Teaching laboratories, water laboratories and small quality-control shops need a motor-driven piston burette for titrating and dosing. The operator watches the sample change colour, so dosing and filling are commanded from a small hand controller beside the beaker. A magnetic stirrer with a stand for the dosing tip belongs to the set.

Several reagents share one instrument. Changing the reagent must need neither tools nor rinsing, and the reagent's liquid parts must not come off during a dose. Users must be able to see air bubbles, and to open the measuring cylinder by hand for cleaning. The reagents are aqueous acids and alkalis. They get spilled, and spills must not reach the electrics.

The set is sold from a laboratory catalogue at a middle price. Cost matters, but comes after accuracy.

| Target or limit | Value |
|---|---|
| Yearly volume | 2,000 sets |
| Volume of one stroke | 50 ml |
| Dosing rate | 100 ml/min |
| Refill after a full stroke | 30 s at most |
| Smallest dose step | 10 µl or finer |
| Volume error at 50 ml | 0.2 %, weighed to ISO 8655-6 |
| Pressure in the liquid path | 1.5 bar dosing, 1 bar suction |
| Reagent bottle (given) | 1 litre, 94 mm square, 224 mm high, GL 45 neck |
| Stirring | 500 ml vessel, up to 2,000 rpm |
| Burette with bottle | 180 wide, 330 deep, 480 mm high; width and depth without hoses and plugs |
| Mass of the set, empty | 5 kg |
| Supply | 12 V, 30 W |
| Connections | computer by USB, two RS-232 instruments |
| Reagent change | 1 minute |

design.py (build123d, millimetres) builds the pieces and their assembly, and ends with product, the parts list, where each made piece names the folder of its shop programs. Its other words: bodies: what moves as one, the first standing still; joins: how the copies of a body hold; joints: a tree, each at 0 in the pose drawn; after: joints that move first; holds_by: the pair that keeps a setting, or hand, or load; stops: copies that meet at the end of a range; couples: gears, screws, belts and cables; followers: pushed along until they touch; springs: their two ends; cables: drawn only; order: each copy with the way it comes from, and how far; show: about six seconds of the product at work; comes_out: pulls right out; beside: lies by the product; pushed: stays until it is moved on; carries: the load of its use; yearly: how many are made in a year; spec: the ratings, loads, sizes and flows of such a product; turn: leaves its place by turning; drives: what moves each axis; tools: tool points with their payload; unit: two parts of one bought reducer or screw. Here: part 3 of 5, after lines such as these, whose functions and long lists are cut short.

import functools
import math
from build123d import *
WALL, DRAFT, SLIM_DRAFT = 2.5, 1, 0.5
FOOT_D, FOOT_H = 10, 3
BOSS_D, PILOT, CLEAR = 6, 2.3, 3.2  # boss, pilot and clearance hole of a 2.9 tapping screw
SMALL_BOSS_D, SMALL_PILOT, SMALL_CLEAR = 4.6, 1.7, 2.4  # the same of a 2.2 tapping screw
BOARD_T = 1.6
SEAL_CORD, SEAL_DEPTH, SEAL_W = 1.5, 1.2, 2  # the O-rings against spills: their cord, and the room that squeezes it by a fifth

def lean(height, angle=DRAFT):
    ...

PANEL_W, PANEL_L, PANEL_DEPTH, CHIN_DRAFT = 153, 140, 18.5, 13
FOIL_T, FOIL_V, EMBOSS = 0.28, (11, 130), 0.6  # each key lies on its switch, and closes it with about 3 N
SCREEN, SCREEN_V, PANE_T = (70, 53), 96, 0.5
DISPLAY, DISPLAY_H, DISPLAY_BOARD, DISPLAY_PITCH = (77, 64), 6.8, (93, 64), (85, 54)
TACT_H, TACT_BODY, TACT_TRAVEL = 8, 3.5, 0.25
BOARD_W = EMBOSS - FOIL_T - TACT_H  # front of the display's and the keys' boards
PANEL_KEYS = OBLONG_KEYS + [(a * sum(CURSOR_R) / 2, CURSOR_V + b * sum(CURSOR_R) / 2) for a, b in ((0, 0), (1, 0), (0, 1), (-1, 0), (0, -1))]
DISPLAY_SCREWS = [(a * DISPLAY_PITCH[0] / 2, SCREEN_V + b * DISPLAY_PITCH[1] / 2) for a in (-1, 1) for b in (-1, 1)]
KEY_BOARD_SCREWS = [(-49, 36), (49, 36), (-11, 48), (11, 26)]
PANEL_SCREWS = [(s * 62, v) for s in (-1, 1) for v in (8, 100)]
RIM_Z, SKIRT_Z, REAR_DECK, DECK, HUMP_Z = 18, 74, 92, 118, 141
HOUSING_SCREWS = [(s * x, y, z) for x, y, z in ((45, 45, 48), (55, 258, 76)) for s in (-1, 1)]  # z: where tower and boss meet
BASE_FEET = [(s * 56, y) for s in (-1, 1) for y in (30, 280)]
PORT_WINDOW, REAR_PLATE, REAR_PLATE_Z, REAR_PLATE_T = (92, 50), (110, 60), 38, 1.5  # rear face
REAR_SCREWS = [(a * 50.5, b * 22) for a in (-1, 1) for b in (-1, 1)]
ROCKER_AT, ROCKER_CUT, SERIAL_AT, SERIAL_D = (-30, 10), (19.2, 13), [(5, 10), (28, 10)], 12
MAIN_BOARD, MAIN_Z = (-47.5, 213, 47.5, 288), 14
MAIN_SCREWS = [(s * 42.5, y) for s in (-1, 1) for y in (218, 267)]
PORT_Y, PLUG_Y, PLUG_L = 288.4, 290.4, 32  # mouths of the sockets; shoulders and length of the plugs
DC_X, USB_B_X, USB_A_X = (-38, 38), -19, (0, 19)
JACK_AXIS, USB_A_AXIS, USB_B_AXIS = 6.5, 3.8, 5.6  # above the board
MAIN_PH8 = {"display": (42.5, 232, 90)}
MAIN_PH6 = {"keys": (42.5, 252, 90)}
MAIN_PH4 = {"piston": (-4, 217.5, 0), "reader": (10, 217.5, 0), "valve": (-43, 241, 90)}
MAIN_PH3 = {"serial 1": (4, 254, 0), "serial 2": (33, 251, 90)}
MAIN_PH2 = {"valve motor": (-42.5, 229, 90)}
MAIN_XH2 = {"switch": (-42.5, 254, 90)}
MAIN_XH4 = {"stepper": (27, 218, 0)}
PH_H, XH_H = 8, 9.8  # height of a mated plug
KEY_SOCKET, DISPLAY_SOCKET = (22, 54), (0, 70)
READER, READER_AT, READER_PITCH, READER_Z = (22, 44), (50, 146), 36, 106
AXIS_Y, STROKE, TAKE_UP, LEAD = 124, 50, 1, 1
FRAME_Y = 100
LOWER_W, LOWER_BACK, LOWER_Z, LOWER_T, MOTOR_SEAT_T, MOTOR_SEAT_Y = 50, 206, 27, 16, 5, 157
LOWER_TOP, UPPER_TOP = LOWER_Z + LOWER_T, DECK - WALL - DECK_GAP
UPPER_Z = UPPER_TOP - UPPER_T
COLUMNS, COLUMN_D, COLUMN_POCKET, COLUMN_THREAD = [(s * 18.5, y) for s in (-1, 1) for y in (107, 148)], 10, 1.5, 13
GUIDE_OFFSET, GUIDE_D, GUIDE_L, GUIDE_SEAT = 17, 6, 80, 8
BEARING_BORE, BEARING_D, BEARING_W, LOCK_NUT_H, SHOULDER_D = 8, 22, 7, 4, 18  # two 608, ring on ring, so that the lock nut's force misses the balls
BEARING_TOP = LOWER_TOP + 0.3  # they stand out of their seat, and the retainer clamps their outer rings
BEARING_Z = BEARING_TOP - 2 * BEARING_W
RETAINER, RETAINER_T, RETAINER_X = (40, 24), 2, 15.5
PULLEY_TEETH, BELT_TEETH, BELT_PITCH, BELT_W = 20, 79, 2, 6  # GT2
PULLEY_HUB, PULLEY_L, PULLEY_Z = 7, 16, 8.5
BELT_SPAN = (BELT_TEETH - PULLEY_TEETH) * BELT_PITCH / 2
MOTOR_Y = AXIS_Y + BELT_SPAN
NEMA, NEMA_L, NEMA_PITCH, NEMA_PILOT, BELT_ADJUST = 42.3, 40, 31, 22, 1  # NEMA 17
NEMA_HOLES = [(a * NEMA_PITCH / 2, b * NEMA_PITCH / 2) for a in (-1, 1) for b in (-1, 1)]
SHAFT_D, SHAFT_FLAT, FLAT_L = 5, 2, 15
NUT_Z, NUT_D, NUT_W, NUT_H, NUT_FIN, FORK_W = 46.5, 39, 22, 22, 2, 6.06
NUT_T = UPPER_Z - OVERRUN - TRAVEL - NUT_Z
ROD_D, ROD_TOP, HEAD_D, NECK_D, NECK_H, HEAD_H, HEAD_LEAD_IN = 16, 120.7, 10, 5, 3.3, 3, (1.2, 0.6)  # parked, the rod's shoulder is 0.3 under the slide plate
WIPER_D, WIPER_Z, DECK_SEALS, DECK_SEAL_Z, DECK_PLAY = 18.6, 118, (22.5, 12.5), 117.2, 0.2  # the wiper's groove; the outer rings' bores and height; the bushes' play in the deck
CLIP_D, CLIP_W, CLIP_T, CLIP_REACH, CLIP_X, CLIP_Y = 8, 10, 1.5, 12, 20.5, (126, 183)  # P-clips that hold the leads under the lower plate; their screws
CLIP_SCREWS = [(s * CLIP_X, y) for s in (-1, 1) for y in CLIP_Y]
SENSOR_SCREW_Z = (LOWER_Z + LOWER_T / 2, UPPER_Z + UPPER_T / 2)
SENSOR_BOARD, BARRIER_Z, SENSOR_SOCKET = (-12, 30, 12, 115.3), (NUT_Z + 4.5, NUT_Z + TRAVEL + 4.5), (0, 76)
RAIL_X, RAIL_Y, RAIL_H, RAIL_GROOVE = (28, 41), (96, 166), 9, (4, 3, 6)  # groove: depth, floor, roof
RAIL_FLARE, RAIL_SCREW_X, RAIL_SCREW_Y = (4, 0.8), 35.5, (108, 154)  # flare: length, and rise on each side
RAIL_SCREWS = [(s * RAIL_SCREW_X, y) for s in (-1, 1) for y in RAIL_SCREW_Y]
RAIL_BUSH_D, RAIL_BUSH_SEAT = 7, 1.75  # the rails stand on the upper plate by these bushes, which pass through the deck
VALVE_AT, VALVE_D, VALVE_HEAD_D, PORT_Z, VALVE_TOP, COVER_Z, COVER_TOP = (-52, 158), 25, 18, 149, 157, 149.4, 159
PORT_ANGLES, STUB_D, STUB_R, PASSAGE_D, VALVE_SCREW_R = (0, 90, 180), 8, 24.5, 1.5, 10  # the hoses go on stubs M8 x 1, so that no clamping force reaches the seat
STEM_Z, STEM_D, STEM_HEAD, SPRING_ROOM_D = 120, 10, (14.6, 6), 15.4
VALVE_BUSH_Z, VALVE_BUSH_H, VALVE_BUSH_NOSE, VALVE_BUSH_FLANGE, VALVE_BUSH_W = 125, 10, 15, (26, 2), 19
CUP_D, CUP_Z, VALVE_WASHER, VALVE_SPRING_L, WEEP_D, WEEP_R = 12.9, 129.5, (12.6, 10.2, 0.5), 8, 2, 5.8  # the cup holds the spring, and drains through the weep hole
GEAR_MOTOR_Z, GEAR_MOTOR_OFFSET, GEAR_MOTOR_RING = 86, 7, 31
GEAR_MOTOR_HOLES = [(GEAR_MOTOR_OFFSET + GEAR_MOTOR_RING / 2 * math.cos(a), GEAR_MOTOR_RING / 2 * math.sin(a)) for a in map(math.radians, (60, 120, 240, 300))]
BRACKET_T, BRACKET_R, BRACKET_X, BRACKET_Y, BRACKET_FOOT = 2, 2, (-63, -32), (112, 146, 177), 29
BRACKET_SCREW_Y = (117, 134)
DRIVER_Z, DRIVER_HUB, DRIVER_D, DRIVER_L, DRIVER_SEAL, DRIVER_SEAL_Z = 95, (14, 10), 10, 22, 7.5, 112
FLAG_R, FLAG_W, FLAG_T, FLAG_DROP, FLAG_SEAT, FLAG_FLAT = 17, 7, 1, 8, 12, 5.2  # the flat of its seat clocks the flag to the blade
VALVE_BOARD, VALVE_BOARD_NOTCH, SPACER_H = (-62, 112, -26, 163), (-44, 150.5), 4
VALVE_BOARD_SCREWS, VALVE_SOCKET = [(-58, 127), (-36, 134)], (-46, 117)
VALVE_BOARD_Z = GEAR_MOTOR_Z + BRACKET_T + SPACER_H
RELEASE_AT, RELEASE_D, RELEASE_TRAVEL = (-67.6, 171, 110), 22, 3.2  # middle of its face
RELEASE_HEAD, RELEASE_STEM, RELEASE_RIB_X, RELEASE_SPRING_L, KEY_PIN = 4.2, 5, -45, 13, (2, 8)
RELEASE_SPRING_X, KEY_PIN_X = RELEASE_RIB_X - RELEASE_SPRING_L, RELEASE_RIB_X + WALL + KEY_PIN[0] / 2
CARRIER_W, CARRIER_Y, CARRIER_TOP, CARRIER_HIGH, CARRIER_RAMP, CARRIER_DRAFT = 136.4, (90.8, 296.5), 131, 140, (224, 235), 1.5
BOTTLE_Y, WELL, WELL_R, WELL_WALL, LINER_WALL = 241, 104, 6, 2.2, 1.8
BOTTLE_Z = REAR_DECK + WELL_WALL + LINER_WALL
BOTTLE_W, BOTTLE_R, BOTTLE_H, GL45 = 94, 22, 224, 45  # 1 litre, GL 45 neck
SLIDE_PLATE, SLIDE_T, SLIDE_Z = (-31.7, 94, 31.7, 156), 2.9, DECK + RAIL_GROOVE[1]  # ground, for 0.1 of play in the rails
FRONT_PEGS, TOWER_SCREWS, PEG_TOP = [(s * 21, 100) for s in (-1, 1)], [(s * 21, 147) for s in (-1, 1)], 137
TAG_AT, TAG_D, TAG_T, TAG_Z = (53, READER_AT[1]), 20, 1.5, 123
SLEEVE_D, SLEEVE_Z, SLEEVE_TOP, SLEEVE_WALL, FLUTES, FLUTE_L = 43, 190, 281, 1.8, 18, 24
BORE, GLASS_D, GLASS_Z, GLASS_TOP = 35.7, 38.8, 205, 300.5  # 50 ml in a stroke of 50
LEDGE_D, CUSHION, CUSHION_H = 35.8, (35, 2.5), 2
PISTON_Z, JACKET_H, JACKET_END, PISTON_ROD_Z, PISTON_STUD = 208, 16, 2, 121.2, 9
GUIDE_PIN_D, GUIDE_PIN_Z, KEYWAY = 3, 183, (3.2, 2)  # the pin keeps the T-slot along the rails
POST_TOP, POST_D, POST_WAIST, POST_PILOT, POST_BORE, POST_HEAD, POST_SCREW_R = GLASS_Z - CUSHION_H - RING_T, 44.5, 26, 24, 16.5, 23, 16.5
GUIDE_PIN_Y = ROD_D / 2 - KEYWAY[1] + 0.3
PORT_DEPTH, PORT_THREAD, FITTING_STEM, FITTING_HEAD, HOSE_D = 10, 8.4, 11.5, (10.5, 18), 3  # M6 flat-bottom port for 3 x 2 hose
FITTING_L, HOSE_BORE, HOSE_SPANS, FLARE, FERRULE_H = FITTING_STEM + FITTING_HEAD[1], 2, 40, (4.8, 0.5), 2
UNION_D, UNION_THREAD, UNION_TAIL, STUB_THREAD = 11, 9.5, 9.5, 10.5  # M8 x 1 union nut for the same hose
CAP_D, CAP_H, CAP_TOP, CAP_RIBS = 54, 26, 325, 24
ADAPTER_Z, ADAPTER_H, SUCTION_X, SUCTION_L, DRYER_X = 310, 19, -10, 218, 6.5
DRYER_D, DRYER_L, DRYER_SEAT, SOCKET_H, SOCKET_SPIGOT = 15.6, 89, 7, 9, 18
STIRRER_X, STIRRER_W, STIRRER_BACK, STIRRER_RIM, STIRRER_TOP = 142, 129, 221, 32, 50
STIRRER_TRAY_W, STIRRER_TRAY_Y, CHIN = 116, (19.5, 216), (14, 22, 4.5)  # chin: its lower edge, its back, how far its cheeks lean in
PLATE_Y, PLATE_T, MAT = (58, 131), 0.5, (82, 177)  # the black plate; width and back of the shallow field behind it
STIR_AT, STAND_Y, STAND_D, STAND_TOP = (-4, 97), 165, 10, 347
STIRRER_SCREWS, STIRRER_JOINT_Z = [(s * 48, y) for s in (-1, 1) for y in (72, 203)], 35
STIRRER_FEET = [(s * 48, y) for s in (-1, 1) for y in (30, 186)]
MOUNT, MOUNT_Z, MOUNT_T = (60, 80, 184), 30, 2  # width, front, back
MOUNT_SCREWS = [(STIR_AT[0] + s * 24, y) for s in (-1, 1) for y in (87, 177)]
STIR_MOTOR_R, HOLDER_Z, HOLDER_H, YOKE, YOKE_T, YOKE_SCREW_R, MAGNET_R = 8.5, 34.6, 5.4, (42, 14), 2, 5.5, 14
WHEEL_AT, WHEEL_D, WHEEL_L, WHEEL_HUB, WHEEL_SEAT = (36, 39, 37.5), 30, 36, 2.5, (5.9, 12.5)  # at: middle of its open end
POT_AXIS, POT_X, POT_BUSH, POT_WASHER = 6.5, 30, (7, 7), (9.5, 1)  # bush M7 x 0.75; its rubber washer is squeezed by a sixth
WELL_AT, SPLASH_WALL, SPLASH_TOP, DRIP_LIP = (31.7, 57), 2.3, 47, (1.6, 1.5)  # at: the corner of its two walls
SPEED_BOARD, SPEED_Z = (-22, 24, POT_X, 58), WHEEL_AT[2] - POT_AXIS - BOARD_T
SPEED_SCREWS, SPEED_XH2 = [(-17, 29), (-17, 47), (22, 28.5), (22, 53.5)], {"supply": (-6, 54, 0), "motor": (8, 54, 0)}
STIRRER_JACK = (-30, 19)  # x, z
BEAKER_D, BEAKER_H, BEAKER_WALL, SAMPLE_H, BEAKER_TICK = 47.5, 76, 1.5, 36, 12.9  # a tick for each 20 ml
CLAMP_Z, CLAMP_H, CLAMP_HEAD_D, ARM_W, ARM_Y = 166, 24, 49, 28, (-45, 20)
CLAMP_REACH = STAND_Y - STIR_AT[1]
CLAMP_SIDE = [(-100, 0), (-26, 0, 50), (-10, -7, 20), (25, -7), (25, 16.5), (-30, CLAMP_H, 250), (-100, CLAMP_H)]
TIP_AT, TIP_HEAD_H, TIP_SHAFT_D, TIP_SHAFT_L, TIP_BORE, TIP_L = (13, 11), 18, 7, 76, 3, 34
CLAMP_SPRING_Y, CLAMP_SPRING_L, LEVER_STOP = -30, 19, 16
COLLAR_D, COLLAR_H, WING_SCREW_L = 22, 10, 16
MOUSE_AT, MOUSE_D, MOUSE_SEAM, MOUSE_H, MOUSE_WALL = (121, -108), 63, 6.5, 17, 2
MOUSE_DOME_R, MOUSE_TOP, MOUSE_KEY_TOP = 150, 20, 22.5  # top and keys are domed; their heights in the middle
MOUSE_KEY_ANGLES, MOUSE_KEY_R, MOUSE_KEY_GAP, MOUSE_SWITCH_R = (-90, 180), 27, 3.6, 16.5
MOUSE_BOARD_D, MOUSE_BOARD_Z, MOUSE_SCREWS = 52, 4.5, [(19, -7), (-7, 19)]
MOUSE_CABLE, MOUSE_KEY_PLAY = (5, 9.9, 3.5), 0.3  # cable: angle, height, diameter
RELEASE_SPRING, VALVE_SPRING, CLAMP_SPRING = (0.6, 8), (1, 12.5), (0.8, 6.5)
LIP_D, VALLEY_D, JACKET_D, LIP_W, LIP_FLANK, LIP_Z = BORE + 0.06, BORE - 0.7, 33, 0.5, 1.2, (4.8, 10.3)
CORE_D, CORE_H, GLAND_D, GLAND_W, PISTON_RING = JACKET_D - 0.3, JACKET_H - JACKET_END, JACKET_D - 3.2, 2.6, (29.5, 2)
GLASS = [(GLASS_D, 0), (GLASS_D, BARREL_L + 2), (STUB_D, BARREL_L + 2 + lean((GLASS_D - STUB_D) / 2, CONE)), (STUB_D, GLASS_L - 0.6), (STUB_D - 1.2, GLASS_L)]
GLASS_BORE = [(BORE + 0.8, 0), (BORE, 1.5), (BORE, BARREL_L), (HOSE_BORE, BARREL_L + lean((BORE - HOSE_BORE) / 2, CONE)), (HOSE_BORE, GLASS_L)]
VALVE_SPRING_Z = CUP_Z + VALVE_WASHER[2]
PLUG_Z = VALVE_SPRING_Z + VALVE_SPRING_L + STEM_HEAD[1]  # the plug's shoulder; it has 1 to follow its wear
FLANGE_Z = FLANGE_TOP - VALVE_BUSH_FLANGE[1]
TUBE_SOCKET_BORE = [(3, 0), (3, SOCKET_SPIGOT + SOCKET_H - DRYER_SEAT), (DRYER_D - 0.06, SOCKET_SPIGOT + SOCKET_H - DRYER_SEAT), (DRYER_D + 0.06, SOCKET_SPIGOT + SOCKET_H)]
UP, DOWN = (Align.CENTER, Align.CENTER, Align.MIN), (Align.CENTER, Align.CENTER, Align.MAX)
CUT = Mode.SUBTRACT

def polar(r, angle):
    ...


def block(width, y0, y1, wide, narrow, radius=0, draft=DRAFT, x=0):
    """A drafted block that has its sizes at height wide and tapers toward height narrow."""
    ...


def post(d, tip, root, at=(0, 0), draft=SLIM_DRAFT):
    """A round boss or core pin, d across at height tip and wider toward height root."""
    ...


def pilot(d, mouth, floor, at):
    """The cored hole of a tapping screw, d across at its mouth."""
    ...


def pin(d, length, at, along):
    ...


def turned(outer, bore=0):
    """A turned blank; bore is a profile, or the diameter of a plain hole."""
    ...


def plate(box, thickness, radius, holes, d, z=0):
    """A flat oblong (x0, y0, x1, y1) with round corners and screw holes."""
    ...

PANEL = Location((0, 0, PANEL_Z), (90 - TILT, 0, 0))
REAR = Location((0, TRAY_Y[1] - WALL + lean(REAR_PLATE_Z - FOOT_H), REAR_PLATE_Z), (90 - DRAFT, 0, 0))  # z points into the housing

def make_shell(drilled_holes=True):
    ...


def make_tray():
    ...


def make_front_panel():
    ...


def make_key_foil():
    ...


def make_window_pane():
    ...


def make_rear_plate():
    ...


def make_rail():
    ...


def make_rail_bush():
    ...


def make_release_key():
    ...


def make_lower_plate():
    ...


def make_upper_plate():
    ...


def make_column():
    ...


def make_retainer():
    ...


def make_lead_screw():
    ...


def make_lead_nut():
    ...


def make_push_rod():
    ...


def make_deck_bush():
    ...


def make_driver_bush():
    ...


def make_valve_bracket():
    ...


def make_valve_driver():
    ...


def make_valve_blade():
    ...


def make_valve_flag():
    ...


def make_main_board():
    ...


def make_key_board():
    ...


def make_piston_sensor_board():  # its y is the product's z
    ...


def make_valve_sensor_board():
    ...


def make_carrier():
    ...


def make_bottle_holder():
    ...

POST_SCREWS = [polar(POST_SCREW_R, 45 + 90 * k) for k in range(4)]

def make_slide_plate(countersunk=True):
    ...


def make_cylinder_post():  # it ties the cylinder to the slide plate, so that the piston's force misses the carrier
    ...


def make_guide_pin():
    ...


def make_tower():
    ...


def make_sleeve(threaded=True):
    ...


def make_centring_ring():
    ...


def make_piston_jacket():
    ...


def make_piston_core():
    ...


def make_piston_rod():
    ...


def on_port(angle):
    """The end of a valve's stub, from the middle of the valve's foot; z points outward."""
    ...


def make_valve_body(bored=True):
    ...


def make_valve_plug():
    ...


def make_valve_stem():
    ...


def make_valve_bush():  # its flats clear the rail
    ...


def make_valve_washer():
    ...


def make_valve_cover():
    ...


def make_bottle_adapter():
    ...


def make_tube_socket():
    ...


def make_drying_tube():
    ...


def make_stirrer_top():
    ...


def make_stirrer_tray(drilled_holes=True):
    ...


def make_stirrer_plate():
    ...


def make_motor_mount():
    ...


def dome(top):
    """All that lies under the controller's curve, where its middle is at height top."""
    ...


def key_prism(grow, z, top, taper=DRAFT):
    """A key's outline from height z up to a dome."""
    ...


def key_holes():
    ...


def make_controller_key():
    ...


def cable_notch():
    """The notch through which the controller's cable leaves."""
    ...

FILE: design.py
def controller_body(t):
    """The controller's top as one solid, t under its skin."""
    return post(MOUSE_D - 2 * t - 2 * lean(MOUSE_TOP - MOUSE_SEAM, 2), MOUSE_TOP, MOUSE_SEAM, draft=2) & dome(MOUSE_TOP - t)


def make_controller_top():
    with BuildPart() as top:
        add(controller_body(0))
        fillet(top.faces().filter_by(GeomType.SPHERE).edges(), 2.5)
        add(controller_body(MOUSE_WALL), mode=CUT)
        for turn in MOUSE_KEY_ANGLES:  # collars that guide the keys
            add(key_prism(1.4, MOUSE_H - MOUSE_WALL, MOUSE_TOP - MOUSE_WALL / 2, -DRAFT).rotate(Axis.Z, turn))
        add(key_holes(), mode=CUT)
        for at in MOUSE_SCREWS:
            add(post(SMALL_BOSS_D, MOUSE_BOARD_Z + BOARD_T, MOUSE_H + 0.5, at))
            add(pilot(SMALL_PILOT, MOUSE_BOARD_TOP, MOUSE_H - 0.5, at), mode=CUT)
        add(cable_notch(), mode=CUT)
    return top.part


def make_controller_base():
    with BuildPart() as base:
        add(post(MOUSE_D - 1, 0, MOUSE_SEAM, draft=2))
        fillet(base.edges().sort_by(Axis.Z)[0], 1.5)
        Cylinder(MOUSE_D / 2 - MOUSE_WALL - 0.35, MOUSE_SEAM + 1.4, align=UP)  # lip inside the top
        add(post(MOUSE_D - 2 * MOUSE_WALL - 3.4, MOUSE_WALL, MOUSE_H, draft=DRAFT), mode=CUT)
        for at in MOUSE_SCREWS:
            add(post(8, MOUSE_BOARD_Z, 1, at))
            add([post(4.8, MOUSE_BOARD_Z - MOUSE_WALL, 0, at), post(SMALL_CLEAR, 0, MOUSE_H, at, 0)], mode=CUT)
        add([post(3, MOUSE_BOARD_Z, 1, polar(MOUSE_SWITCH_R, turn)) for turn in MOUSE_KEY_ANGLES])  # props under the switches
    return base.part


# ---- Springs
def coil(wire, outer, length):
    return turned([(outer, 0), (outer, length)], outer - 2 * wire)


def make_release_spring():
    return coil(*RELEASE_SPRING, RELEASE_SPRING_L)


def make_valve_spring():
    return coil(*VALVE_SPRING, VALVE_SPRING_L)


def make_clamp_spring():
    return coil(*CLAMP_SPRING, CLAMP_SPRING_L)


# ---- Bought parts
def headed_screw(d, length, head_d, head_h, socket=0):
    with BuildPart() as screw:
        add(turned([(0.75 * d, -length), (d, 0.12 * d - length), (d, 0), (head_d, 0), (head_d, head_h * (0.9 if socket else 0.5)), (head_d * (0.9 if socket else 0.6), head_h)]))
        with BuildSketch(Plane.XY.offset(head_h)):
            if socket:
                RegularPolygon(socket / 2, 6, major_radius=False)
            else:
                Rectangle(0.9 * d, 0.22 * d)
                Rectangle(0.22 * d, 0.9 * d)
        extrude(amount=-0.55 * head_h, mode=CUT)
    return screw.part


def make_cap_screw(d, length):  # ISO 4762
    return headed_screw(d, length, {3: 5.5, 4: 7}[d], d, {3: 2.5, 4: 3}[d])


def make_pan_screw(d, length):  # ISO 7045, and tapping screws
    return headed_screw(d, length, *{2: (4, 1.6), 2.2: (4.2, 1.8), 2.5: (5, 2.1), 2.9: (5.5, 2.4), 3: (5.6, 2.4), 4: (8, 3.1)}[d])


def make_sunk_screw(d, length):  # ISO 10642
    with BuildPart() as screw:
        add(turned([(0.8 * d, -length), (d, 0.1 * d - length), (d, -0.62 * d), (2.24 * d, 0)]))
        with BuildSketch():
            RegularPolygon({3: 2, 4: 2.5}[d] / 2, 6, major_radius=False)
        extrude(amount=-0.45 * d, mode=CUT)
    return screw.part


def make_set_screw(length):  # ISO 4026 M3
    with BuildPart() as screw:
        add(turned([(2.3, -length), (3, 0.36 - length), (3, 0)]))
        with BuildSketch():
            RegularPolygon(0.75, 6, major_radius=False)
        extrude(amount=-1.5, mode=CUT)
    return screw.part


def make_hex_nut(d, flats, height):
    with BuildPart() as nut:
        with BuildSketch():
            RegularPolygon(flats / 2, 6, major_radius=False)
            Circle(d / 2, mode=CUT)
        extrude(amount=height)
    return nut.part


def make_ring(outer, bore, height):
    """Spacers, shims, tubes and magnets."""
    return turned([(outer, 0), (outer, height)], bore)


def make_dowel(d, end, start=0):
    return turned([(0.8 * d, start), (d, start + 0.1 * d), (d, end - 0.1 * d), (0.8 * d, end)])


def make_o_ring(bore, cord):
    with BuildPart() as ring:
        Torus((bore + cord) / 2, cord / 2)
    return ring.part


def make_p_clip():
    with BuildPart() as clip:
        with BuildSketch(Plane.XZ):
            Rectangle(CLIP_REACH + CLIP_W / 2, 2 * CLIP_T, align=Align.MIN)
            with Locations((0, CLIP_D / 2 + CLIP_T)):
                Circle(CLIP_D / 2 + CLIP_T)
                Circle(CLIP_D / 2, mode=CUT)
        extrude(amount=CLIP_W / 2, both=True)
        fillet(clip.edges().filter_by(Axis.Z).group_by(Axis.X)[-1], 0.4 * CLIP_W)
        with Locations((CLIP_REACH, 0)):
            Hole(2.2)
    return clip.part


def make_foot():
    return turned([(FOOT_D - 1.6, -FOOT_H), (FOOT_D, 0)])


def make_bearing_outer():
    return turned([(BEARING_D, 0), (BEARING_D, BEARING_W)], [(19.2, 0), (19.2, 0.3), (12.6, 0.3), (12.6, BEARING_W - 0.3), (19.2, BEARING_W - 0.3), (19.2, BEARING_W)])


def make_stepper_stator():
    with BuildPart() as stator:
        for top, height, corner in ((0, 8, 4.5), (-8, NEMA_L - 17, 6), (9 - NEMA_L, 9, 4.5)):  # front cap, laminations, rear cap
            with BuildSketch(Plane.XY.offset(top)) as square:
                Rectangle(NEMA, NEMA)
                chamfer(square.vertices(), corner)
            extrude(amount=-height)
        Cylinder(NEMA_PILOT / 2, 2, align=UP)
        add(post(SHAFT_D + 0.1, 2, -7, draft=0), mode=CUT)
        with Locations(*NEMA_HOLES):
            Hole(1.5, 4.5)
    return stator.part


def make_d_shaft(d, low, high, flat, flat_l):
    """A motor's shaft; its flat faces +y."""
    with BuildPart() as shaft:
        add(turned([(d, low), (d, high - 0.3), (d - 0.6, high)]))
        with Locations((0, flat, high)):
            Box(d, d, flat_l, align=(Align.CENTER, Align.MIN, Align.MAX), mode=CUT)
    return shaft.part


def make_pulley():
    tips = PULLEY_TEETH * BELT_PITCH / math.pi - 0.51
    with BuildPart() as pulley:
        add(turned([(16, 0), (16, PULLEY_HUB + 1), (tips, PULLEY_HUB + 1), (tips, PULLEY_L - 1), (16, PULLEY_L - 1), (16, PULLEY_L)], SHAFT_D))
        with BuildSketch(Plane.XY.offset(PULLEY_HUB + 1)):
            with PolarLocations(tips / 2, PULLEY_TEETH):
                Polygon((0.3, -0.72), (0.3, 0.72), (-0.75, 0.5), (-0.75, -0.5), align=None)
        extrude(amount=PULLEY_L - PULLEY_HUB - 2, mode=CUT)
        add([pin(3, 10, (0, 0, PULLEY_HUB / 2), way) for way in ((0, 1, 0), (1, 0, 0))], mode=CUT)
    return pulley.part


def make_belt():
    r = PULLEY_TEETH * BELT_PITCH / (2 * math.pi)

    def spot(s, depth):  # s along the pitch line, clockwise from the top of the first pulley
        far, s = divmod(s % (BELT_TEETH * BELT_PITCH), BELT_SPAN + math.pi * r)
        a = max(s - BELT_SPAN, 0) / r
        x, y = min(s, BELT_SPAN) + (r - depth) * math.sin(a), (r - depth) * math.cos(a)
        return (BELT_SPAN - x, -y) if far else (x, y)

    with BuildPart() as belt:
        with BuildSketch():
            with Locations((BELT_SPAN / 2, 0)):
                SlotCenterToCenter(BELT_SPAN, 2 * r + 0.75)
            Polygon(*[spot((k + 0.5) * BELT_PITCH + u, h) for k in range(BELT_TEETH) for u, h in ((-0.62, 0.25), (-0.35, 0.95), (0.35, 0.95), (0.62, 0.25))][::-1], align=None, mode=CUT)
        extrude(amount=BELT_W / 2, both=True)
    return belt.part


def make_valve_motor():
    with BuildPart() as motor:
        with Locations((GEAR_MOTOR_OFFSET, 0)):
            add(turned([(10, -59.8), (10, -57.3), (32, -57.3), (34.5, -56), (34.5, -26.5), (37, -26.5), (37, 0)]))
        with Locations(*[(GEAR_MOTOR_OFFSET, s * 11, -57.3) for s in (-1, 1)]):  # terminals
            Box(3, 0.5, 6, align=DOWN)
        Cylinder(6, 6, align=UP)
        Cylinder(3.03, 12, mode=CUT)
        with Locations(*GEAR_MOTOR_HOLES):
            Hole(1.5, 3.5)
    return motor.part


def make_stirrer_motor():
    with BuildPart() as motor:
        add(turned([(6, -21), (6, -19.5), (31, -19.5), (32, -17), (32, -0.8), (30.5, 0), (6, 0), (6, 1.5)]))
        with Locations(*[(s * 10, 0, -19.5) for s in (-1, 1)]):  # terminals
            Box(0.4, 2.4, 2.5, align=DOWN)
        Cylinder(1.02, 8, mode=CUT)
        with PolarLocations(STIR_MOTOR_R, 2):
            Hole(1.25, 3)
    return motor.part


def make_light_barrier():
    with BuildPart() as barrier:
        Box(13.8, 6, 10.3, align=UP)
        with Locations((0, 0, 2.8)):
            Box(5, 6, 10, align=UP, mode=CUT)
    return barrier.part


def make_wire_socket(pins, pitch):
    """A JST header with its keyed plug in it."""
    length, (depth, height, total) = (pins - 1) * pitch + 2 * pitch - 0.1, (4.5, 6, PH_H) if pitch == 2 else (5.75, 7, XH_H)
    with BuildPart() as socket:
        Box(length, depth, height, align=UP)
        Box(length - 1.6, depth - 1.2, total, align=UP)
    return socket.part


def make_port(size, axis, mouth, depth):
    """A board socket whose mouth, round or oblong, lies at y = 0 and faces +y."""
    with BuildPart() as port:
        Box(*size, align=(Align.CENTER, Align.MAX, Align.MIN))
        with BuildSketch(Plane.XZ):
            with Locations((0, axis)):
                Rectangle(*mouth) if len(mouth) > 1 else Circle(mouth[0] / 2)
        extrude(amount=depth, mode=CUT)
    return port.part


def make_dc_plug():
    return turned([(5.5, -9), (5.5, 0), (10, 0), (10, 20), (6, 24), (5, PLUG_L)])


def make_usb_plug():
    with BuildPart() as plug:
        Box(12, 4.54, 12, align=DOWN)  # the socket's springs grip it
        with BuildSketch():
            RectangleRounded(16, 8, 2)
        extrude(amount=24)
        add(post(5, PLUG_L, 24, draft=6))
    return plug.part


def make_usb_cap(nose, head):
    """A soft cap for an unused USB socket; z = 0 is its shoulder."""
    with BuildPart() as cap:
        Box(*nose, 8, align=DOWN)
        with BuildSketch():
            RectangleRounded(*head, 2)
        extrude(amount=2)
    return cap.part


def make_serial_cap():
    """A soft cap for an unused serial socket; z = 0 is its shoulder."""
    return turned([(9.64, -5), (9.64, 0), (14, 0), (14, 2)], [(8, -5), (8, 0), (0, 0)])


def make_rocker_switch():
    with BuildPart() as switch:
        Box(19, 12.7, 11, align=DOWN)
        Box(7.8, 4.8, 17.1, align=DOWN)
        Box(21, 15, 2, align=UP)
        with BuildSketch(Plane.XZ):
            Polygon((-8.3, 2), (8.3, 2), (8.3, 5), (-8.3, 2.2), align=None)
        extrude(amount=5, both=True)
    return switch.part


def make_serial_socket():
    with BuildPart() as socket:
        add(turned([(8, -14), (8, -9), (SERIAL_D, -9), (SERIAL_D, 0), (15, 0), (15, 1.5)]))
        add(make_ring(9.6, 8, 8).moved(Location((0, 0, -6))), mode=CUT)
        with PolarLocations(2.4, 4, 45):
            Cylinder(0.5, 8, mode=CUT)
    return socket.part


def make_panel_jack():
    return turned([(6.5, -13), (6.5, -8), (8, -8), (8, 0), (10, 0), (10, 2)], [(0, -13), (0, -7), (5.6, -7), (5.6, 2)])


def make_tact_body():
    with BuildPart() as body:
        Box(6, 6, TACT_BODY, align=UP)
        add(post(3.6, TACT_BODY, 2 - TACT_TRAVEL, draft=0), mode=CUT)
    return body.part


def make_tact_button():
    return turned([(3.5, 2), (3.5, TACT_H)])


def make_panel_switch():
    with BuildPart() as switch:
        Box(6, 6, TACT_BODY, align=UP)
        Cylinder(1.75, TACT_H, align=UP)
    return switch.part


def make_display():
    with BuildPart() as display:
        add(plate((-DISPLAY_BOARD[0] / 2, SCREEN_V - DISPLAY_BOARD[1] / 2, DISPLAY_BOARD[0] / 2, SCREEN_V + DISPLAY_BOARD[1] / 2), BOARD_T, 2, DISPLAY_SCREWS, SMALL_CLEAR, BOARD_W - BOARD_T))
        with Locations((0, SCREEN_V, BOARD_W)):
            Box(*DISPLAY, DISPLAY_H, align=UP)
    return display.part


def make_reader():
    with BuildPart() as reader:
        add(plate((-READER[0] / 2, -READER[1] / 2, READER[0] / 2, READER[1] / 2), BOARD_T, 2, [(0, s * READER_PITCH / 2) for s in (-1, 1)], SMALL_CLEAR, -BOARD_T))
        with Locations((0, -5, -BOARD_T)):
            Box(7, 7, 1, align=DOWN)
    return reader.part


def make_potentiometer():  # its shaft points along +z
    with BuildPart() as pot:
        with Locations((-POT_AXIS, 0)):
            Box(11.3, 9.5, 7, align=(Align.MIN, Align.CENTER, Align.MAX))
        Cylinder(POT_BUSH[0] / 2, POT_BUSH[1], align=UP)
        add(post(6.04, POT_BUSH[1], -5, draft=0), mode=CUT)
    return pot.part


def make_splined_shaft():  # 6 across, 18 teeth, split
    with BuildPart() as shaft:
        add(turned([(6, -4.9), (6, 19.5), (5, 20)]))
        with BuildSketch(Plane.XY.offset(8)):
            with PolarLocations(3, 18):
                Polygon((0.1, -0.4), (0.1, 0.4), (-0.3, 0), align=None)
            Rectangle(7, 1)
        extrude(amount=12, mode=CUT)
    return shaft.part


def make_fitting():
    """M6 hose fitting; z = 0 is the floor of its port, against which it presses the hose's flare."""
    nose, (d, height) = PORT_DEPTH - PORT_THREAD + 0.4, FITTING_HEAD
    with BuildPart() as fitting:
        add(turned([(FLARE[0], FLARE[1]), (FLARE[0], nose), (6, nose), (6, FITTING_STEM), (d, FITTING_STEM), (d, FITTING_L - 1), (d - 2, FITTING_L)], HOSE_D + 0.1))
        with BuildSketch(Plane.XY.offset(FITTING_STEM)):
            with PolarLocations(d / 2 + 0.4, 10):
                Circle(0.9)
        extrude(amount=height, mode=CUT)
    return fitting.part


def make_hose_nut():
    """M8 x 1 union nut; z = 0 is the end of its stub, against which it presses the hose's flare."""
    with BuildPart() as nut:
        add(turned([(UNION_D, -UNION_THREAD), (UNION_D, UNION_TAIL - 1), (UNION_D - 2, UNION_TAIL)], [(STUB_D, -UNION_THREAD), (STUB_D, FLARE[1]), (HOSE_D + 0.1, FLARE[1]), (HOSE_D + 0.1, UNION_TAIL)]))
        with BuildSketch(Plane.XY.offset(UNION_TAIL)):
            with PolarLocations(UNION_D / 2 + 0.4, 10):
                Circle(0.9)
        extrude(amount=-UNION_TAIL - UNION_THREAD, mode=CUT)
    return nut.part


def make_glass_cylinder():  # its cone and its threaded neck are fused on, so that only glass and PTFE are wetted
    return turned(GLASS, GLASS_BORE)


def make_hose(start, way, end, tail=0):
    """FEP hose 3 x 2 from one port to another. Its ends are flared for union nuts; one with a tail runs straight on through a fitting."""
    stub, long_stub = UNION_TAIL + 2, FITTING_L + 2
    first, last = Plane(start).offset(stub), Plane(end).offset(long_stub if tail else stub)
    with BuildPart() as hose:
        with BuildLine():
            run = Spline(first.origin, *way, last.origin, tangents=[first.z_dir, -last.z_dir], tangent_scalars=(1, 1))
        with BuildSketch(first):
            Circle(HOSE_D / 2)
            Circle(HOSE_BORE / 2, mode=CUT)
        sweep(path=Wire([run.trim(k / HOSE_SPANS, (k + 1) / HOSE_SPANS) for k in range(HOSE_SPANS)]))
        flared = [(FLARE[0], 0), FLARE, (HOSE_D, FLARE[1]), (HOSE_D, stub)]
        add(turned(flared, HOSE_BORE).moved(start))
        add(turned([(HOSE_D, -tail), (HOSE_D, long_stub)] if tail else flared, HOSE_BORE).moved(end))
    return hose.part


def make_bottle():
    def skin(t):
        rows = [(138, 94, 22), (146, 92, 25), (156, 83, 29), (168, 67, 28), (178, 52, 24.5), (186, 44.6, 22.2)]  # height, width, corner radius
        with BuildPart() as body:
            for z, width, r in [(126, BOTTLE_W, BOTTLE_R)] + rows:
                with BuildSketch(Plane.XY.offset(z - t / 2)):
                    RectangleRounded(width - 2.4 * t, width - 2.4 * t, r - 1.2 * t)
            loft()
            with BuildSketch(Plane.XY.offset(126 - t / 2)):
                RectangleRounded(BOTTLE_W - 2.4 * t, BOTTLE_W - 2.4 * t, BOTTLE_R - 1.2 * t)
            extrude(amount=1.5 * t - 126)
            fillet(body.faces().sort_by(Axis.Z)[0].edges(), 8 - t)
        return body.part

    neck = [(44, 184), (44, 188), (53, 189), (55, 191), (55, 193), (53, 195), (43, 196), (43, 204), (GL45, 204), (GL45, BOTTLE_H - 2), (41, BOTTLE_H)]
    with BuildPart() as bottle:
        add(skin(0))
        add(turned(neck))
        with BuildSketch(Plane.XY.offset(125)):  # seam of the mould, under the shoulder
            RectangleRounded(BOTTLE_W + 0.4, BOTTLE_W + 0.4, BOTTLE_R + 0.2)
        extrude(amount=0.8)
        add(skin(2.5), mode=CUT)
        add(post(30, 180, BOTTLE_H, draft=0), mode=CUT)
    return bottle.part


def make_cap():  # GL 45 screw cap with a 34 mm aperture
    with BuildPart() as cap:
        add(turned([(CAP_D, 0), (CAP_D, 4.5), (CAP_D - 1, 4.5), (CAP_D - 1.6, CAP_H - 1.5), (CAP_D - 4.5, CAP_H)], [(GL45, 0), (GL45, CAP_H - WALL), (34, CAP_H - WALL), (34, CAP_H)]))
        with BuildSketch(Plane.XY.offset(4.5)):
            with PolarLocations(CAP_D / 2, CAP_RIBS):
                RectangleRounded(4, 3, 1)
        extrude(amount=CAP_H, mode=CUT)
    return cap.part


def make_beaker():
    d, t = BEAKER_D, BEAKER_WALL
    with BuildPart() as beaker:
        add(turned([(d - 6, 0), (d - 2, 1), (d, 3.5), (d, BEAKER_H - 6), (d + 1.5, BEAKER_H - 3), (d + 4.5, BEAKER_H - 1), (d + 4, BEAKER_H)]))
        spout = Solid.make_cone(2, 8, 11, Plane((4 - d / 2, 0, BEAKER_H - 11))).fuse(Solid.make_cone(1, 5, 9, Plane((-d / 2 + 2, 0, BEAKER_H - 7), z_dir=(-0.4, 0, 1))))
        add(spout)
        split(bisect_by=Plane.XY.offset(BEAKER_H), keep=Keep.BOTTOM)
        add(turned([(d - 7, t), (d - 2 * t, 4), (d - 2 * t, BEAKER_H - 6), (d - 1.5, BEAKER_H - 2.5), (d + 1.5, BEAKER_H)]), mode=CUT)
        add(Solid.make_cone(0.5, 4.5, 11, Plane((-d / 2 + 3, 0, BEAKER_H - 7), z_dir=(-0.4, 0, 1))), mode=CUT)
        add([make_ring(d + 1, d - 0.3, 0.5).moved(Location((0, 0, t + k * BEAKER_TICK))) & block(8, -d, 0, 0, BEAKER_H, 0, 0, -7) for k in range(1, 5)], mode=CUT)
    return beaker.part


def make_sample():
    d = BEAKER_D - 2 * BEAKER_WALL - 0.1
    with BuildPart() as sample:
        add(turned([(d - 4, BEAKER_WALL), (d, 4), (d, SAMPLE_H)]))
        Cylinder(13.5, BEAKER_WALL + 9, align=UP, mode=CUT)  # where the bar whirls
        add(post(TIP_SHAFT_D, 4, SAMPLE_H, TIP_AT, 0), mode=CUT)
    return sample.part


def make_stir_bar():
    with BuildPart() as bar:
        Cylinder(4, 25, rotation=(0, 90, 0))
        fillet(bar.edges().filter_by(GeomType.CIRCLE), 3)
    return bar.part


def make_tip():
    return turned([(2.6, -TIP_L), (5.6, -6), (6.4, -6), (6.4, 0), (TIP_BORE, 0), *[p for z in (2, 5.5) for p in ((TIP_BORE, z), (TIP_BORE + 0.09, z), (TIP_BORE + 0.09, z + 1.5))], (TIP_BORE - 0.4, 9)], 1)


def make_thumb_screw():  # wing screw DIN 316, M4
    with BuildPart() as screw:
        add(turned([(3.2, -WING_SCREW_L), (4, 0.4 - WING_SCREW_L), (4, 0), (8, 0), (7, 4.6)]))
        for s in (-1, 1):
            with BuildSketch(Plane.XZ):
                with Locations((s * 6.7, 7.2)):
                    Circle(3.3)
                with Locations((s * 1.75, 2.5)):
                    Rectangle(1.75, 3.2)
                make_hull()
            extrude(amount=1.1, both=True)
    return screw.part


def make_clinch_nut():  # M6
    return turned([(8.7, -0.9), (8.7, 0), (11, 0), (11, 4)], 6)


# ---- Places
FLIP, ALONG_X, AGAINST_X, ALONG_Y = Rot(180, 0, 0), Rot(0, 90, 0), Rot(0, -90, 0), Rot(-90, 0, 0)
SPINDLE, STEPPER, VALVE, BOTTLE = Pos(0, AXIS_Y), Pos(0, MOTOR_Y), Pos(*VALVE_AT), Pos(0, BOTTLE_Y)
STEPPER_Z = LOWER_Z + MOTOR_SEAT_T
TOOTH_PHASE = Rot(0, 0, 180 / PULLEY_TEETH)
PULLEYS = [place * Pos(0, 0, PULLEY_Z + PULLEY_L) * FLIP for place in (SPINDLE, STEPPER * TOOTH_PHASE)]
BEARINGS = [SPINDLE * Pos(0, 0, BEARING_Z + k * BEARING_W) for k in (0, 1)]
SENSOR = Pos(0, FRAME_Y - BOARD_T) * Rot(0, 0, 180) * Rot(90, 0, 0)
MAIN_TOP, VALVE_BOARD_TOP, SPEED_TOP, MOUSE_BOARD_TOP = (z + BOARD_T for z in (MAIN_Z, VALVE_BOARD_Z, SPEED_Z, MOUSE_BOARD_Z))
VALVE_BARRIERS = [(VALVE_AT[0], VALVE_AT[1] - FLAG_R, 90), (VALVE_AT[0] + FLAG_R, VALVE_AT[1], 0)]  # dose, fill
RELEASE = Pos(*RELEASE_AT) * ALONG_X
CLIPS = [Pos(x, y, LOWER_Z) * Rot(0, 0, 180 * (x > 0)) * FLIP for x, y in CLIP_SCREWS]  # at their screws; their loops lie outboard
STIRRER, MOUSE = Pos(STIRRER_X, 0), Pos(*MOUSE_AT)
STIR, STAND = STIRRER * Pos(*STIR_AT), STIRRER * Pos(STIR_AT[0], STAND_Y)
YOKE_Z, MOUNT_TOP = HOLDER_Z + HOLDER_H, MOUNT_Z + MOUNT_T
POT = STIRRER * Location(Plane((POT_X, *WHEEL_AT[1:]), (0, 0, 1), (1, 0, 0)))
POT_NUT_AT = WELL_AT[0] - POT_X + SPLASH_WALL / 2 - lean(WHEEL_AT[2] - 6 - FOOT_H, SLIM_DRAFT)
JACK = STIRRER * Pos(STIRRER_JACK[0], STIRRER_TRAY_Y[1] + 0.18, STIRRER_JACK[1]) * ALONG_Y
CLAMP = STAND * Pos(0, 0, CLAMP_Z)
COLLAR_Z = CLAMP_Z + CLAMP_SIDE[2][1] - COLLAR_H
TIP_END = CLAMP * Pos(TIP_AT[0], TIP_AT[1] - CLAMP_REACH, CLAMP_H - TIP_SHAFT_L)
MOUSE_LEAD = MOUSE * Rot(0, 0, MOUSE_CABLE[0])
TUBE_SOCKET_AT = BOTTLE * Pos(DRYER_X, 0, ADAPTER_Z + ADAPTER_H - SOCKET_SPIGOT)
DC_PLUGS = [Pos(DC_X[1], PLUG_Y, MAIN_TOP + JACK_AXIS) * ALONG_Y, JACK * Pos(0, 0, 2)]
USB_PLUG = Pos(USB_A_X[1], PLUG_Y, MAIN_TOP + USB_A_AXIS) * ALONG_Y

# Seats of the six hose ends: the valve's to the tip, the cylinder and the bottle; then the cylinder's, the bottle's and the tip's
PORTS = [VALVE * Pos(0, 0, CARRIER_TOP) * on_port(angle) for angle in PORT_ANGLES] + [
    SPINDLE * Pos(0, 0, GLASS_TOP), BOTTLE * Pos(SUCTION_X, 0, ADAPTER_Z + ADAPTER_H - PORT_DEPTH), TIP_END * Pos(0, 0, TIP_SHAFT_L - PORT_DEPTH)]
SUCTION_WAY = [(-118, 160, 158), (-161, 166, 194), (-190, 176, 252), (-195, 186, 305), (-177, 198, 363), (-136, 212, 407), (-80, 225, 425), (-38, 235, 405), (-15, 240, 372)]

CYLINDER_WAY = [(-53, 214, 160), (-55, 226, 201), (-54, 224, 283), (-48, 205, 356), (-39, 180, 397), (-31, 165, 408), (-21, 148, 401), (-10, 132, 369), (-3, 125, 333)]
DOSING_WAY = [(30, 160, 147), (68, 168, 149), (102, 182, 156), (127, 194, 166), (151, 200, 186), (177, 198, 222), (199, 186, 264), (212, 160, 308), (208, 140, 326), (195, 122, 321), (178, 112, 298), (162, 108, 253)]


def on_board(x, y, turn, z):
    return Pos(x, y, z) * Rot(0, 0, turn)


# Lead sockets by size, each with the name of its lead's end
PH8 = {**{name: on_board(*at, MAIN_TOP) for name, at in MAIN_PH8.items()}, "display board": PANEL * Pos(*DISPLAY_SOCKET, BOARD_W - BOARD_T) * FLIP}
PH6 = {**{name: on_board(*at, MAIN_TOP) for name, at in MAIN_PH6.items()}, "key board": PANEL * Pos(*KEY_SOCKET, BOARD_W - BOARD_T) * FLIP}
PH4 = {**{name: on_board(*at, MAIN_TOP) for name, at in MAIN_PH4.items()}, "piston board": SENSOR * Pos(*SENSOR_SOCKET) * FLIP, "valve board": Pos(*VALVE_SOCKET, VALVE_BOARD_TOP),
       "reader board": Pos(READER_AT[0], READER_AT[1] + 7, READER_Z - BOARD_T) * FLIP}
PH3 = {name: on_board(*at, MAIN_TOP) for name, at in MAIN_PH3.items()}
PH2 = {name: on_board(*at, MAIN_TOP) for name, at in MAIN_PH2.items()}
XH2 = {**{name: on_board(*at, MAIN_TOP) for name, at in MAIN_XH2.items()}, **{name: STIRRER * on_board(*at, SPEED_TOP) for name, at in SPEED_XH2.items()}}
XH4 = on_board(*MAIN_XH4["stepper"], MAIN_TOP)

if __name__ == "__main__":
    bearing_inner, bearing_outer, pulley, barrier, fitting = make_ring(12.5, BEARING_BORE, BEARING_W), make_bearing_outer(), make_pulley(), make_light_barrier(), make_fitting()
    cap_m3, pan_m3, small_screw, long_small_screw = make_cap_screw(3, 8), make_pan_screw(3, 8), make_pan_screw(2.2, 6.5), make_pan_screw(2.2, 9.5)
    short_screw, case_screw, controller_key = make_pan_screw(2.9, 9.5), make_pan_screw(2.9, 13), make_controller_key()
    assembly = Compound(children=[
        # Base housing
        Pos() * make_shell(),  # Shell-1
        Pos() * make_tray(),  # Tray-1
        *[Pos(x, y, z - WALL) * FLIP * case_screw for x, y, z in HOUSING_SCREWS],  # Housing screw
        *[Pos(*at, FOOT_H) * make_foot() for at in BASE_FEET],  # Base foot
        PANEL * make_front_panel(),  # Front panel-1
        *[PANEL * Pos(*at, -PANEL_DEPTH - WALL) * FLIP * case_screw for at in PANEL_SCREWS],  # Panel screw
        PANEL * Pos(0, 0, -FOIL_T) * make_key_foil(),  # Key foil-1
        PANEL * Pos(0, SCREEN_V, -FOIL_T - PANE_T) * make_window_pane(),  # Window pane-1
        PANEL * make_display(),  # Display-1
        PANEL * Pos(0, 0, BOARD_W - BOARD_T) * make_key_board(),  # Key board-1
        *[PANEL * Pos(*at, BOARD_W) * make_panel_switch() for at in PANEL_KEYS],  # Panel switch
        *[PANEL * Pos(*at, BOARD_W - BOARD_T) * FLIP * small_screw for at in DISPLAY_SCREWS + KEY_BOARD_SCREWS],  # Panel board screw
        *[Pos(s * RAIL_SCREW_X, sum(RAIL_Y) / 2, DECK) * Rot(0, 0, 90 - 90 * s) * make_rail() for s in (-1, 1)],  # Rail
        *[Pos(*at, UPPER_TOP - RAIL_BUSH_SEAT) * make_rail_bush() for at in RAIL_SCREWS],  # Rail bush
        *[Pos(*at, DECK - WALL - SEAL_DEPTH / 2) * make_o_ring(RAIL_BUSH_D, SEAL_CORD) for at in RAIL_SCREWS],  # Rail seal
        *[Pos(*at, DECK + RAIL_H) * make_sunk_screw(4, 20) for at in RAIL_SCREWS],  # Rail screw
        RELEASE * make_release_key(),  # Release key-1
        Pos(RELEASE_SPRING_X, *RELEASE_AT[1:]) * ALONG_X * make_release_spring(),  # Release spring-1
        Pos(KEY_PIN_X, RELEASE_AT[1], RELEASE_AT[2] - KEY_PIN[1] / 2) * make_dowel(*KEY_PIN),  # Key pin-1
        Pos(*READER_AT, READER_Z) * make_reader(),  # Tag reader-1
        *[Pos(READER_AT[0], READER_AT[1] + s * READER_PITCH / 2, READER_Z - BOARD_T) * FLIP * small_screw for s in (-1, 1)],  # Reader screw
        # Rear plate and main board
        REAR * make_rear_plate(),  # Rear plate-1
        *[REAR * Pos(*at, -WALL) * FLIP * make_pan_screw(3, 5) for at in REAR_SCREWS],  # Rear screw
        REAR * Pos(*ROCKER_AT) * FLIP * make_rocker_switch(),  # Power switch-1
        *[REAR * Pos(*at) * FLIP * make_serial_socket() for at in SERIAL_AT],  # Serial socket
        *[REAR * Pos(*at, REAR_PLATE_T) * make_hex_nut(SERIAL_D, 14, 2) for at in SERIAL_AT],  # Socket nut
        Pos(0, 0, MAIN_Z) * make_main_board(),  # Main board-1
        *[Pos(*at, MAIN_TOP) * short_screw for at in MAIN_SCREWS],  # Main board screw
        *[Pos(x, PORT_Y, MAIN_TOP) * make_port((9, 14.5, 11), JACK_AXIS, (5.5,), 10) for x in DC_X],  # DC socket
        *[Pos(x, PORT_Y, MAIN_TOP) * make_port((14.5, 14, 7), USB_A_AXIS, (12, 4.5), 11) for x in USB_A_X],  # USB-A socket
        Pos(USB_B_X, PORT_Y, MAIN_TOP) * make_port((12, 16.3, 11), USB_B_AXIS, (8.4, 7.8), 9),  # USB-B socket-1
        Pos(USB_A_X[0], PLUG_Y + 0.1, MAIN_TOP + USB_A_AXIS) * ALONG_Y * make_usb_cap((12, 4.54), (16, 8)),  # USB-A cap-1
        Pos(USB_B_X, PLUG_Y + 0.1, MAIN_TOP + USB_B_AXIS) * ALONG_Y * make_usb_cap((8.4, 7.84), (14, 12)),  # USB-B cap-1
        *[REAR * Pos(*at, -1.5) * FLIP * make_serial_cap() for at in SERIAL_AT],  # Serial cap
        *[place * make_wire_socket(8, 2) for place in PH8.values()],  # Panel lead socket
        *[place * make_wire_socket(6, 2) for place in PH6.values()],  # Key lead socket
        *[place * make_wire_socket(4, 2) for place in PH4.values()],  # Signal lead socket
        *[place * make_wire_socket(3, 2) for place in PH3.values()],  # Serial lead socket
        *[place * make_wire_socket(2, 2) for place in PH2.values()],  # Motor lead socket
        *[place * make_wire_socket(2, 2.5) for place in XH2.values()],  # Power lead socket
        XH4 * make_wire_socket(4, 2.5),  # Stepper lead socket-1
        # Piston drive
        Pos(0, 0, LOWER_Z) * make_lower_plate(),  # Lower plate-1
        Pos(0, 0, UPPER_Z) * make_upper_plate(),  # Upper plate-1
        *[Pos(*at, LOWER_TOP - COLUMN_POCKET) * make_column() for at in COLUMNS],  # Column
        *[Pos(*at, LOWER_Z) * FLIP * make_cap_screw(4, 25) for at in COLUMNS],  # Lower column screw
        *[Pos(*at, UPPER_TOP) * make_sunk_screw(4, 16) for at in COLUMNS],  # Upper column screw
        SPINDLE * Pos(0, GUIDE_OFFSET, LOWER_TOP - GUIDE_SEAT) * make_dowel(GUIDE_D, GUIDE_L),  # Guide rod-1
        *[place * bearing_outer for place in BEARINGS],  # Bearing outer ring
        *[place * bearing_inner for place in BEARINGS],  # Bearing inner ring
        BEARINGS[0] * FLIP * make_hex_nut(BEARING_BORE, 13, LOCK_NUT_H),  # Lock nut-1
        SPINDLE * Pos(0, 0, BEARING_TOP) * make_retainer(),  # Bearing retainer-1
        *[SPINDLE * Pos(s * RETAINER_X, 0, BEARING_TOP + RETAINER_T) * cap_m3 for s in (-1, 1)],  # Retainer screw
        SPINDLE * Pos(0, 0, PULLEY_Z) * make_lead_screw(),  # Lead screw-1
        SPINDLE * Pos(0, 0, NUT_Z) * make_lead_nut(),  # Lead nut-1
        SPINDLE * Pos(0, 0, NUT_Z + NUT_T) * make_push_rod(),  # Push rod-1
        SPINDLE * Pos(0, 0, UPPER_Z) * make_deck_bush(),  # Deck bush-1
        SPINDLE * Pos(0, 0, WIPER_Z) * make_o_ring(ROD_D, SEAL_CORD),  # Wiper ring-1
        SPINDLE * Pos(0, 0, DECK_SEAL_Z) * make_o_ring(DECK_SEALS[0], SEAL_CORD),  # Deck bush seal-1
        STEPPER * Pos(0, 0, STEPPER_Z) * FLIP * make_stepper_stator(),  # Stepper motor-1
        STEPPER * TOOTH_PHASE * Pos(0, 0, STEPPER_Z) * FLIP * make_d_shaft(SHAFT_D, -6.9, 24, SHAFT_FLAT, FLAT_L),  # Stepper shaft-1
        *[STEPPER * Pos(*at, LOWER_Z) * FLIP * cap_m3 for at in NEMA_HOLES],  # Stepper screw
        *[place * pulley for place in PULLEYS],  # Pulley
        *[place * Pos(0, SHAFT_FLAT + 5, PULLEY_HUB / 2) * ALONG_Y * make_set_screw(5) for place in PULLEYS],  # Pulley set screw
        *[place * Pos(SHAFT_D / 2 + 5, 0, PULLEY_HUB / 2) * ALONG_X * make_set_screw(5) for place in PULLEYS],  # Pulley lock screw
        STEPPER * Pos(0, 0, PULLEY_Z + (PULLEY_L - PULLEY_HUB) / 2) * Rot(0, 0, -90) * make_belt(),  # Belt-1
        SENSOR * make_piston_sensor_board(),  # Piston sensor board-1
        *[SENSOR * Pos(0, z, BOARD_T) * barrier for z in BARRIER_Z],  # Piston light barrier
        *[SENSOR * Pos(0, z) * FLIP * pan_m3 for z in SENSOR_SCREW_Z],  # Piston board screw
        *[place * Pos(-CLIP_REACH, 0) * make_p_clip() for place in CLIPS],  # Lead clip
        *[place * Pos(0, 0, 2 * CLIP_T) * make_ring(9, 4.3, 0.8) for place in CLIPS],  # Clip washer
        *[place * Pos(0, 0, 2 * CLIP_T + 0.8) * make_pan_screw(4, 8) for place in CLIPS],  # Clip screw
        # Valve drive
        Pos(0, 0, GEAR_MOTOR_Z) * make_valve_bracket(),  # Valve bracket-1
        *[Pos(-LOWER_W / 2 - BRACKET_T, y, SENSOR_SCREW_Z[0]) * AGAINST_X * cap_m3 for y in BRACKET_SCREW_Y],  # Bracket screw
        VALVE * Pos(0, 0, GEAR_MOTOR_Z) * make_valve_motor(),  # Valve motor-1
        VALVE * Pos(0, 0, GEAR_MOTOR_Z) * Rot(0, 0, 90) * make_d_shaft(6, -5.9, 21, 2.5, 12),  # Valve motor shaft-1
        *[VALVE * Pos(*at, GEAR_MOTOR_Z + BRACKET_T) * make_pan_screw(3, 5) for at in GEAR_MOTOR_HOLES],  # Valve motor screw
        VALVE * Pos(0, 0, DRIVER_Z) * make_valve_driver(),  # Valve driver-1
        VALVE * Pos(-6.5, 0, DRIVER_Z + DRIVER_HUB[1] / 2) * AGAINST_X * make_set_screw(4),  # Driver set screw-1
        VALVE * Pos(0, 0, DRIVER_Z + DRIVER_HUB[1]) * make_valve_flag(),  # Valve flag-1
        VALVE * Pos(0, 0, DRIVER_Z + DRIVER_L) * make_valve_blade(),  # Valve blade-1
        VALVE * Pos(0, 0, UPPER_Z) * make_driver_bush(),  # Driver bush-1
        VALVE * Pos(0, 0, DRIVER_SEAL_Z) * make_o_ring(DRIVER_SEAL, SEAL_CORD),  # Driver seal-1
        VALVE * Pos(0, 0, DECK_SEAL_Z) * make_o_ring(DECK_SEALS[1], SEAL_CORD),  # Driver bush seal-1
        Pos(0, 0, VALVE_BOARD_Z) * make_valve_sensor_board(),  # Valve sensor board-1
        *[on_board(*at, VALVE_BOARD_TOP) * barrier for at in VALVE_BARRIERS],  # Valve light barrier
        *[Pos(*at, VALVE_BOARD_Z - SPACER_H) * make_ring(6, CLEAR, SPACER_H) for at in VALVE_BOARD_SCREWS],  # Spacer
        *[Pos(*at, VALVE_BOARD_TOP) * pan_m3 for at in VALVE_BOARD_SCREWS],  # Valve board screw
        # Exchange unit
        Pos() * make_carrier(),  # Carrier-1
        Pos() * make_bottle_holder(),  # Bottle holder-1
        Pos() * make_tower(),  # Tower-1
        Pos(0, 0, SLIDE_Z) * make_slide_plate(),  # Slide plate-1
        *[Pos(*at, SLIDE_Z) * FLIP * case_screw for at in FRONT_PEGS],  # Slide screw
        *[Pos(*at, SLIDE_Z) * FLIP * make_pan_screw(2.9, 19) for at in TOWER_SCREWS],  # Tower screw
        Pos(*TAG_AT, TAG_Z) * FLIP * make_ring(TAG_D, SMALL_CLEAR, TAG_T),  # Tag-1
        Pos(*TAG_AT, TAG_Z - TAG_T) * FLIP * small_screw,  # Tag screw-1
        SPINDLE * Pos(0, 0, SLIDE_Z) * make_cylinder_post(),  # Cylinder post-1
        *[SPINDLE * Pos(*at, SLIDE_Z + 0.04) * FLIP * make_sunk_screw(3, 10) for at in POST_SCREWS],  # Post screw
        SPINDLE * Pos(0, GUIDE_PIN_Y, GUIDE_PIN_Z) * ALONG_Y * make_guide_pin(),  # Guide pin-1
        SPINDLE * Pos(0, 0, POST_TOP) * make_centring_ring(),  # Centring ring-1
        SPINDLE * Pos(0, 0, GLASS_Z) * make_glass_cylinder(),  # Glass cylinder-1
        SPINDLE * Pos(0, 0, GLASS_Z - CUSHION_H / 2) * make_o_ring(*CUSHION),  # Cushion ring-1
        SPINDLE * Pos(0, 0, SLEEVE_Z) * make_sleeve(),  # Sleeve-1
        SPINDLE * Pos(0, 0, PISTON_ROD_Z) * make_piston_rod(),  # Piston rod-1
        SPINDLE * Pos(0, 0, PISTON_Z) * make_piston_core(),  # Piston core-1
        *[SPINDLE * Pos(0, 0, PISTON_Z + z) * make_o_ring(*PISTON_RING) for z in LIP_Z],  # Piston ring
        SPINDLE * Pos(0, 0, PISTON_Z) * make_piston_jacket(),  # Piston jacket-1
        VALVE * Pos(0, 0, CARRIER_TOP) * make_valve_body(),  # Valve body-1
        VALVE * Pos(0, 0, PLUG_Z) * make_valve_plug(),  # Valve plug-1
        VALVE * Pos(0, 0, STEM_Z) * make_valve_stem(),  # Valve stem-1
        VALVE * Pos(0, 0, VALVE_SPRING_Z) * make_valve_spring(),  # Valve spring-1
        VALVE * Pos(0, 0, CUP_Z) * make_valve_washer(),  # Valve washer-1
        VALVE * Pos(0, 0, VALVE_BUSH_Z) * make_valve_bush(),  # Valve bush-1
        VALVE * Pos(0, 0, COVER_Z) * make_valve_cover(),  # Valve cover-1
        *[VALVE * Pos(0, s * VALVE_SCREW_R, VALVE_BUSH_Z + FLANGE_Z) * FLIP * make_pan_screw(2.2, 13) for s in (-1, 1)],  # Valve screw
        *[place * make_hose_nut() for place in PORTS[:4]],  # Hose nut
        *[place * fitting for place in (PORTS[4] * Pos(0, 0, FERRULE_H - FLARE[1]), PORTS[5])],  # Hose fitting
        PORTS[4] * make_ring(FLARE[0], HOSE_D - 0.04, FERRULE_H),  # Ferrule-1
        Pos() * make_hose(PORTS[2], SUCTION_WAY, PORTS[4], SUCTION_L),  # Suction hose-1
        Pos() * make_hose(PORTS[1], CYLINDER_WAY, PORTS[3]),  # Cylinder hose-1
        BOTTLE * Pos(0, 0, BOTTLE_Z) * make_bottle(),  # Bottle-1
        BOTTLE * Pos(0, 0, ADAPTER_Z) * make_bottle_adapter(),  # Bottle adapter-1
        BOTTLE * Pos(0, 0, CAP_TOP - CAP_H) * make_cap(),  # Bottle cap-1
        TUBE_SOCKET_AT * make_tube_socket(),  # Tube socket-1
        TUBE_SOCKET_AT * Pos(0, 0, TUBE_SOCKET_BORE[1][1]) * make_drying_tube(),  # Drying tube-1
        # Stirrer
        STIRRER * make_stirrer_top(),  # Stirrer top-1
        STIRRER * make_stirrer_tray(),  # Stirrer tray-1
        *[STIRRER * Pos(*at, STIRRER_JOINT_Z - WALL) * FLIP * case_screw for at in STIRRER_SCREWS],  # Stirrer screw
        *[STIRRER * Pos(*at, FOOT_H) * make_foot() for at in STIRRER_FEET],  # Stirrer foot
        STIRRER * Pos(0, sum(PLATE_Y) / 2, STIRRER_TOP - PLATE_T) * make_stirrer_plate(),  # Stirrer plate-1
        STIRRER * Pos(0, 0, MOUNT_Z) * make_motor_mount(),  # Motor mount-1
        *[STIRRER * Pos(*at, MOUNT_TOP) * case_screw for at in MOUNT_SCREWS],  # Mount screw
        STAND * Pos(0, 0, MOUNT_Z) * FLIP * make_clinch_nut(),  # Clinch nut-1
        STIR * Pos(0, 0, MOUNT_Z) * make_stirrer_motor(),  # Stirrer motor-1
        STIR * Pos(0, 0, MOUNT_Z) * make_dowel(2, 11.5, -3.9),  # Stirrer motor shaft-1
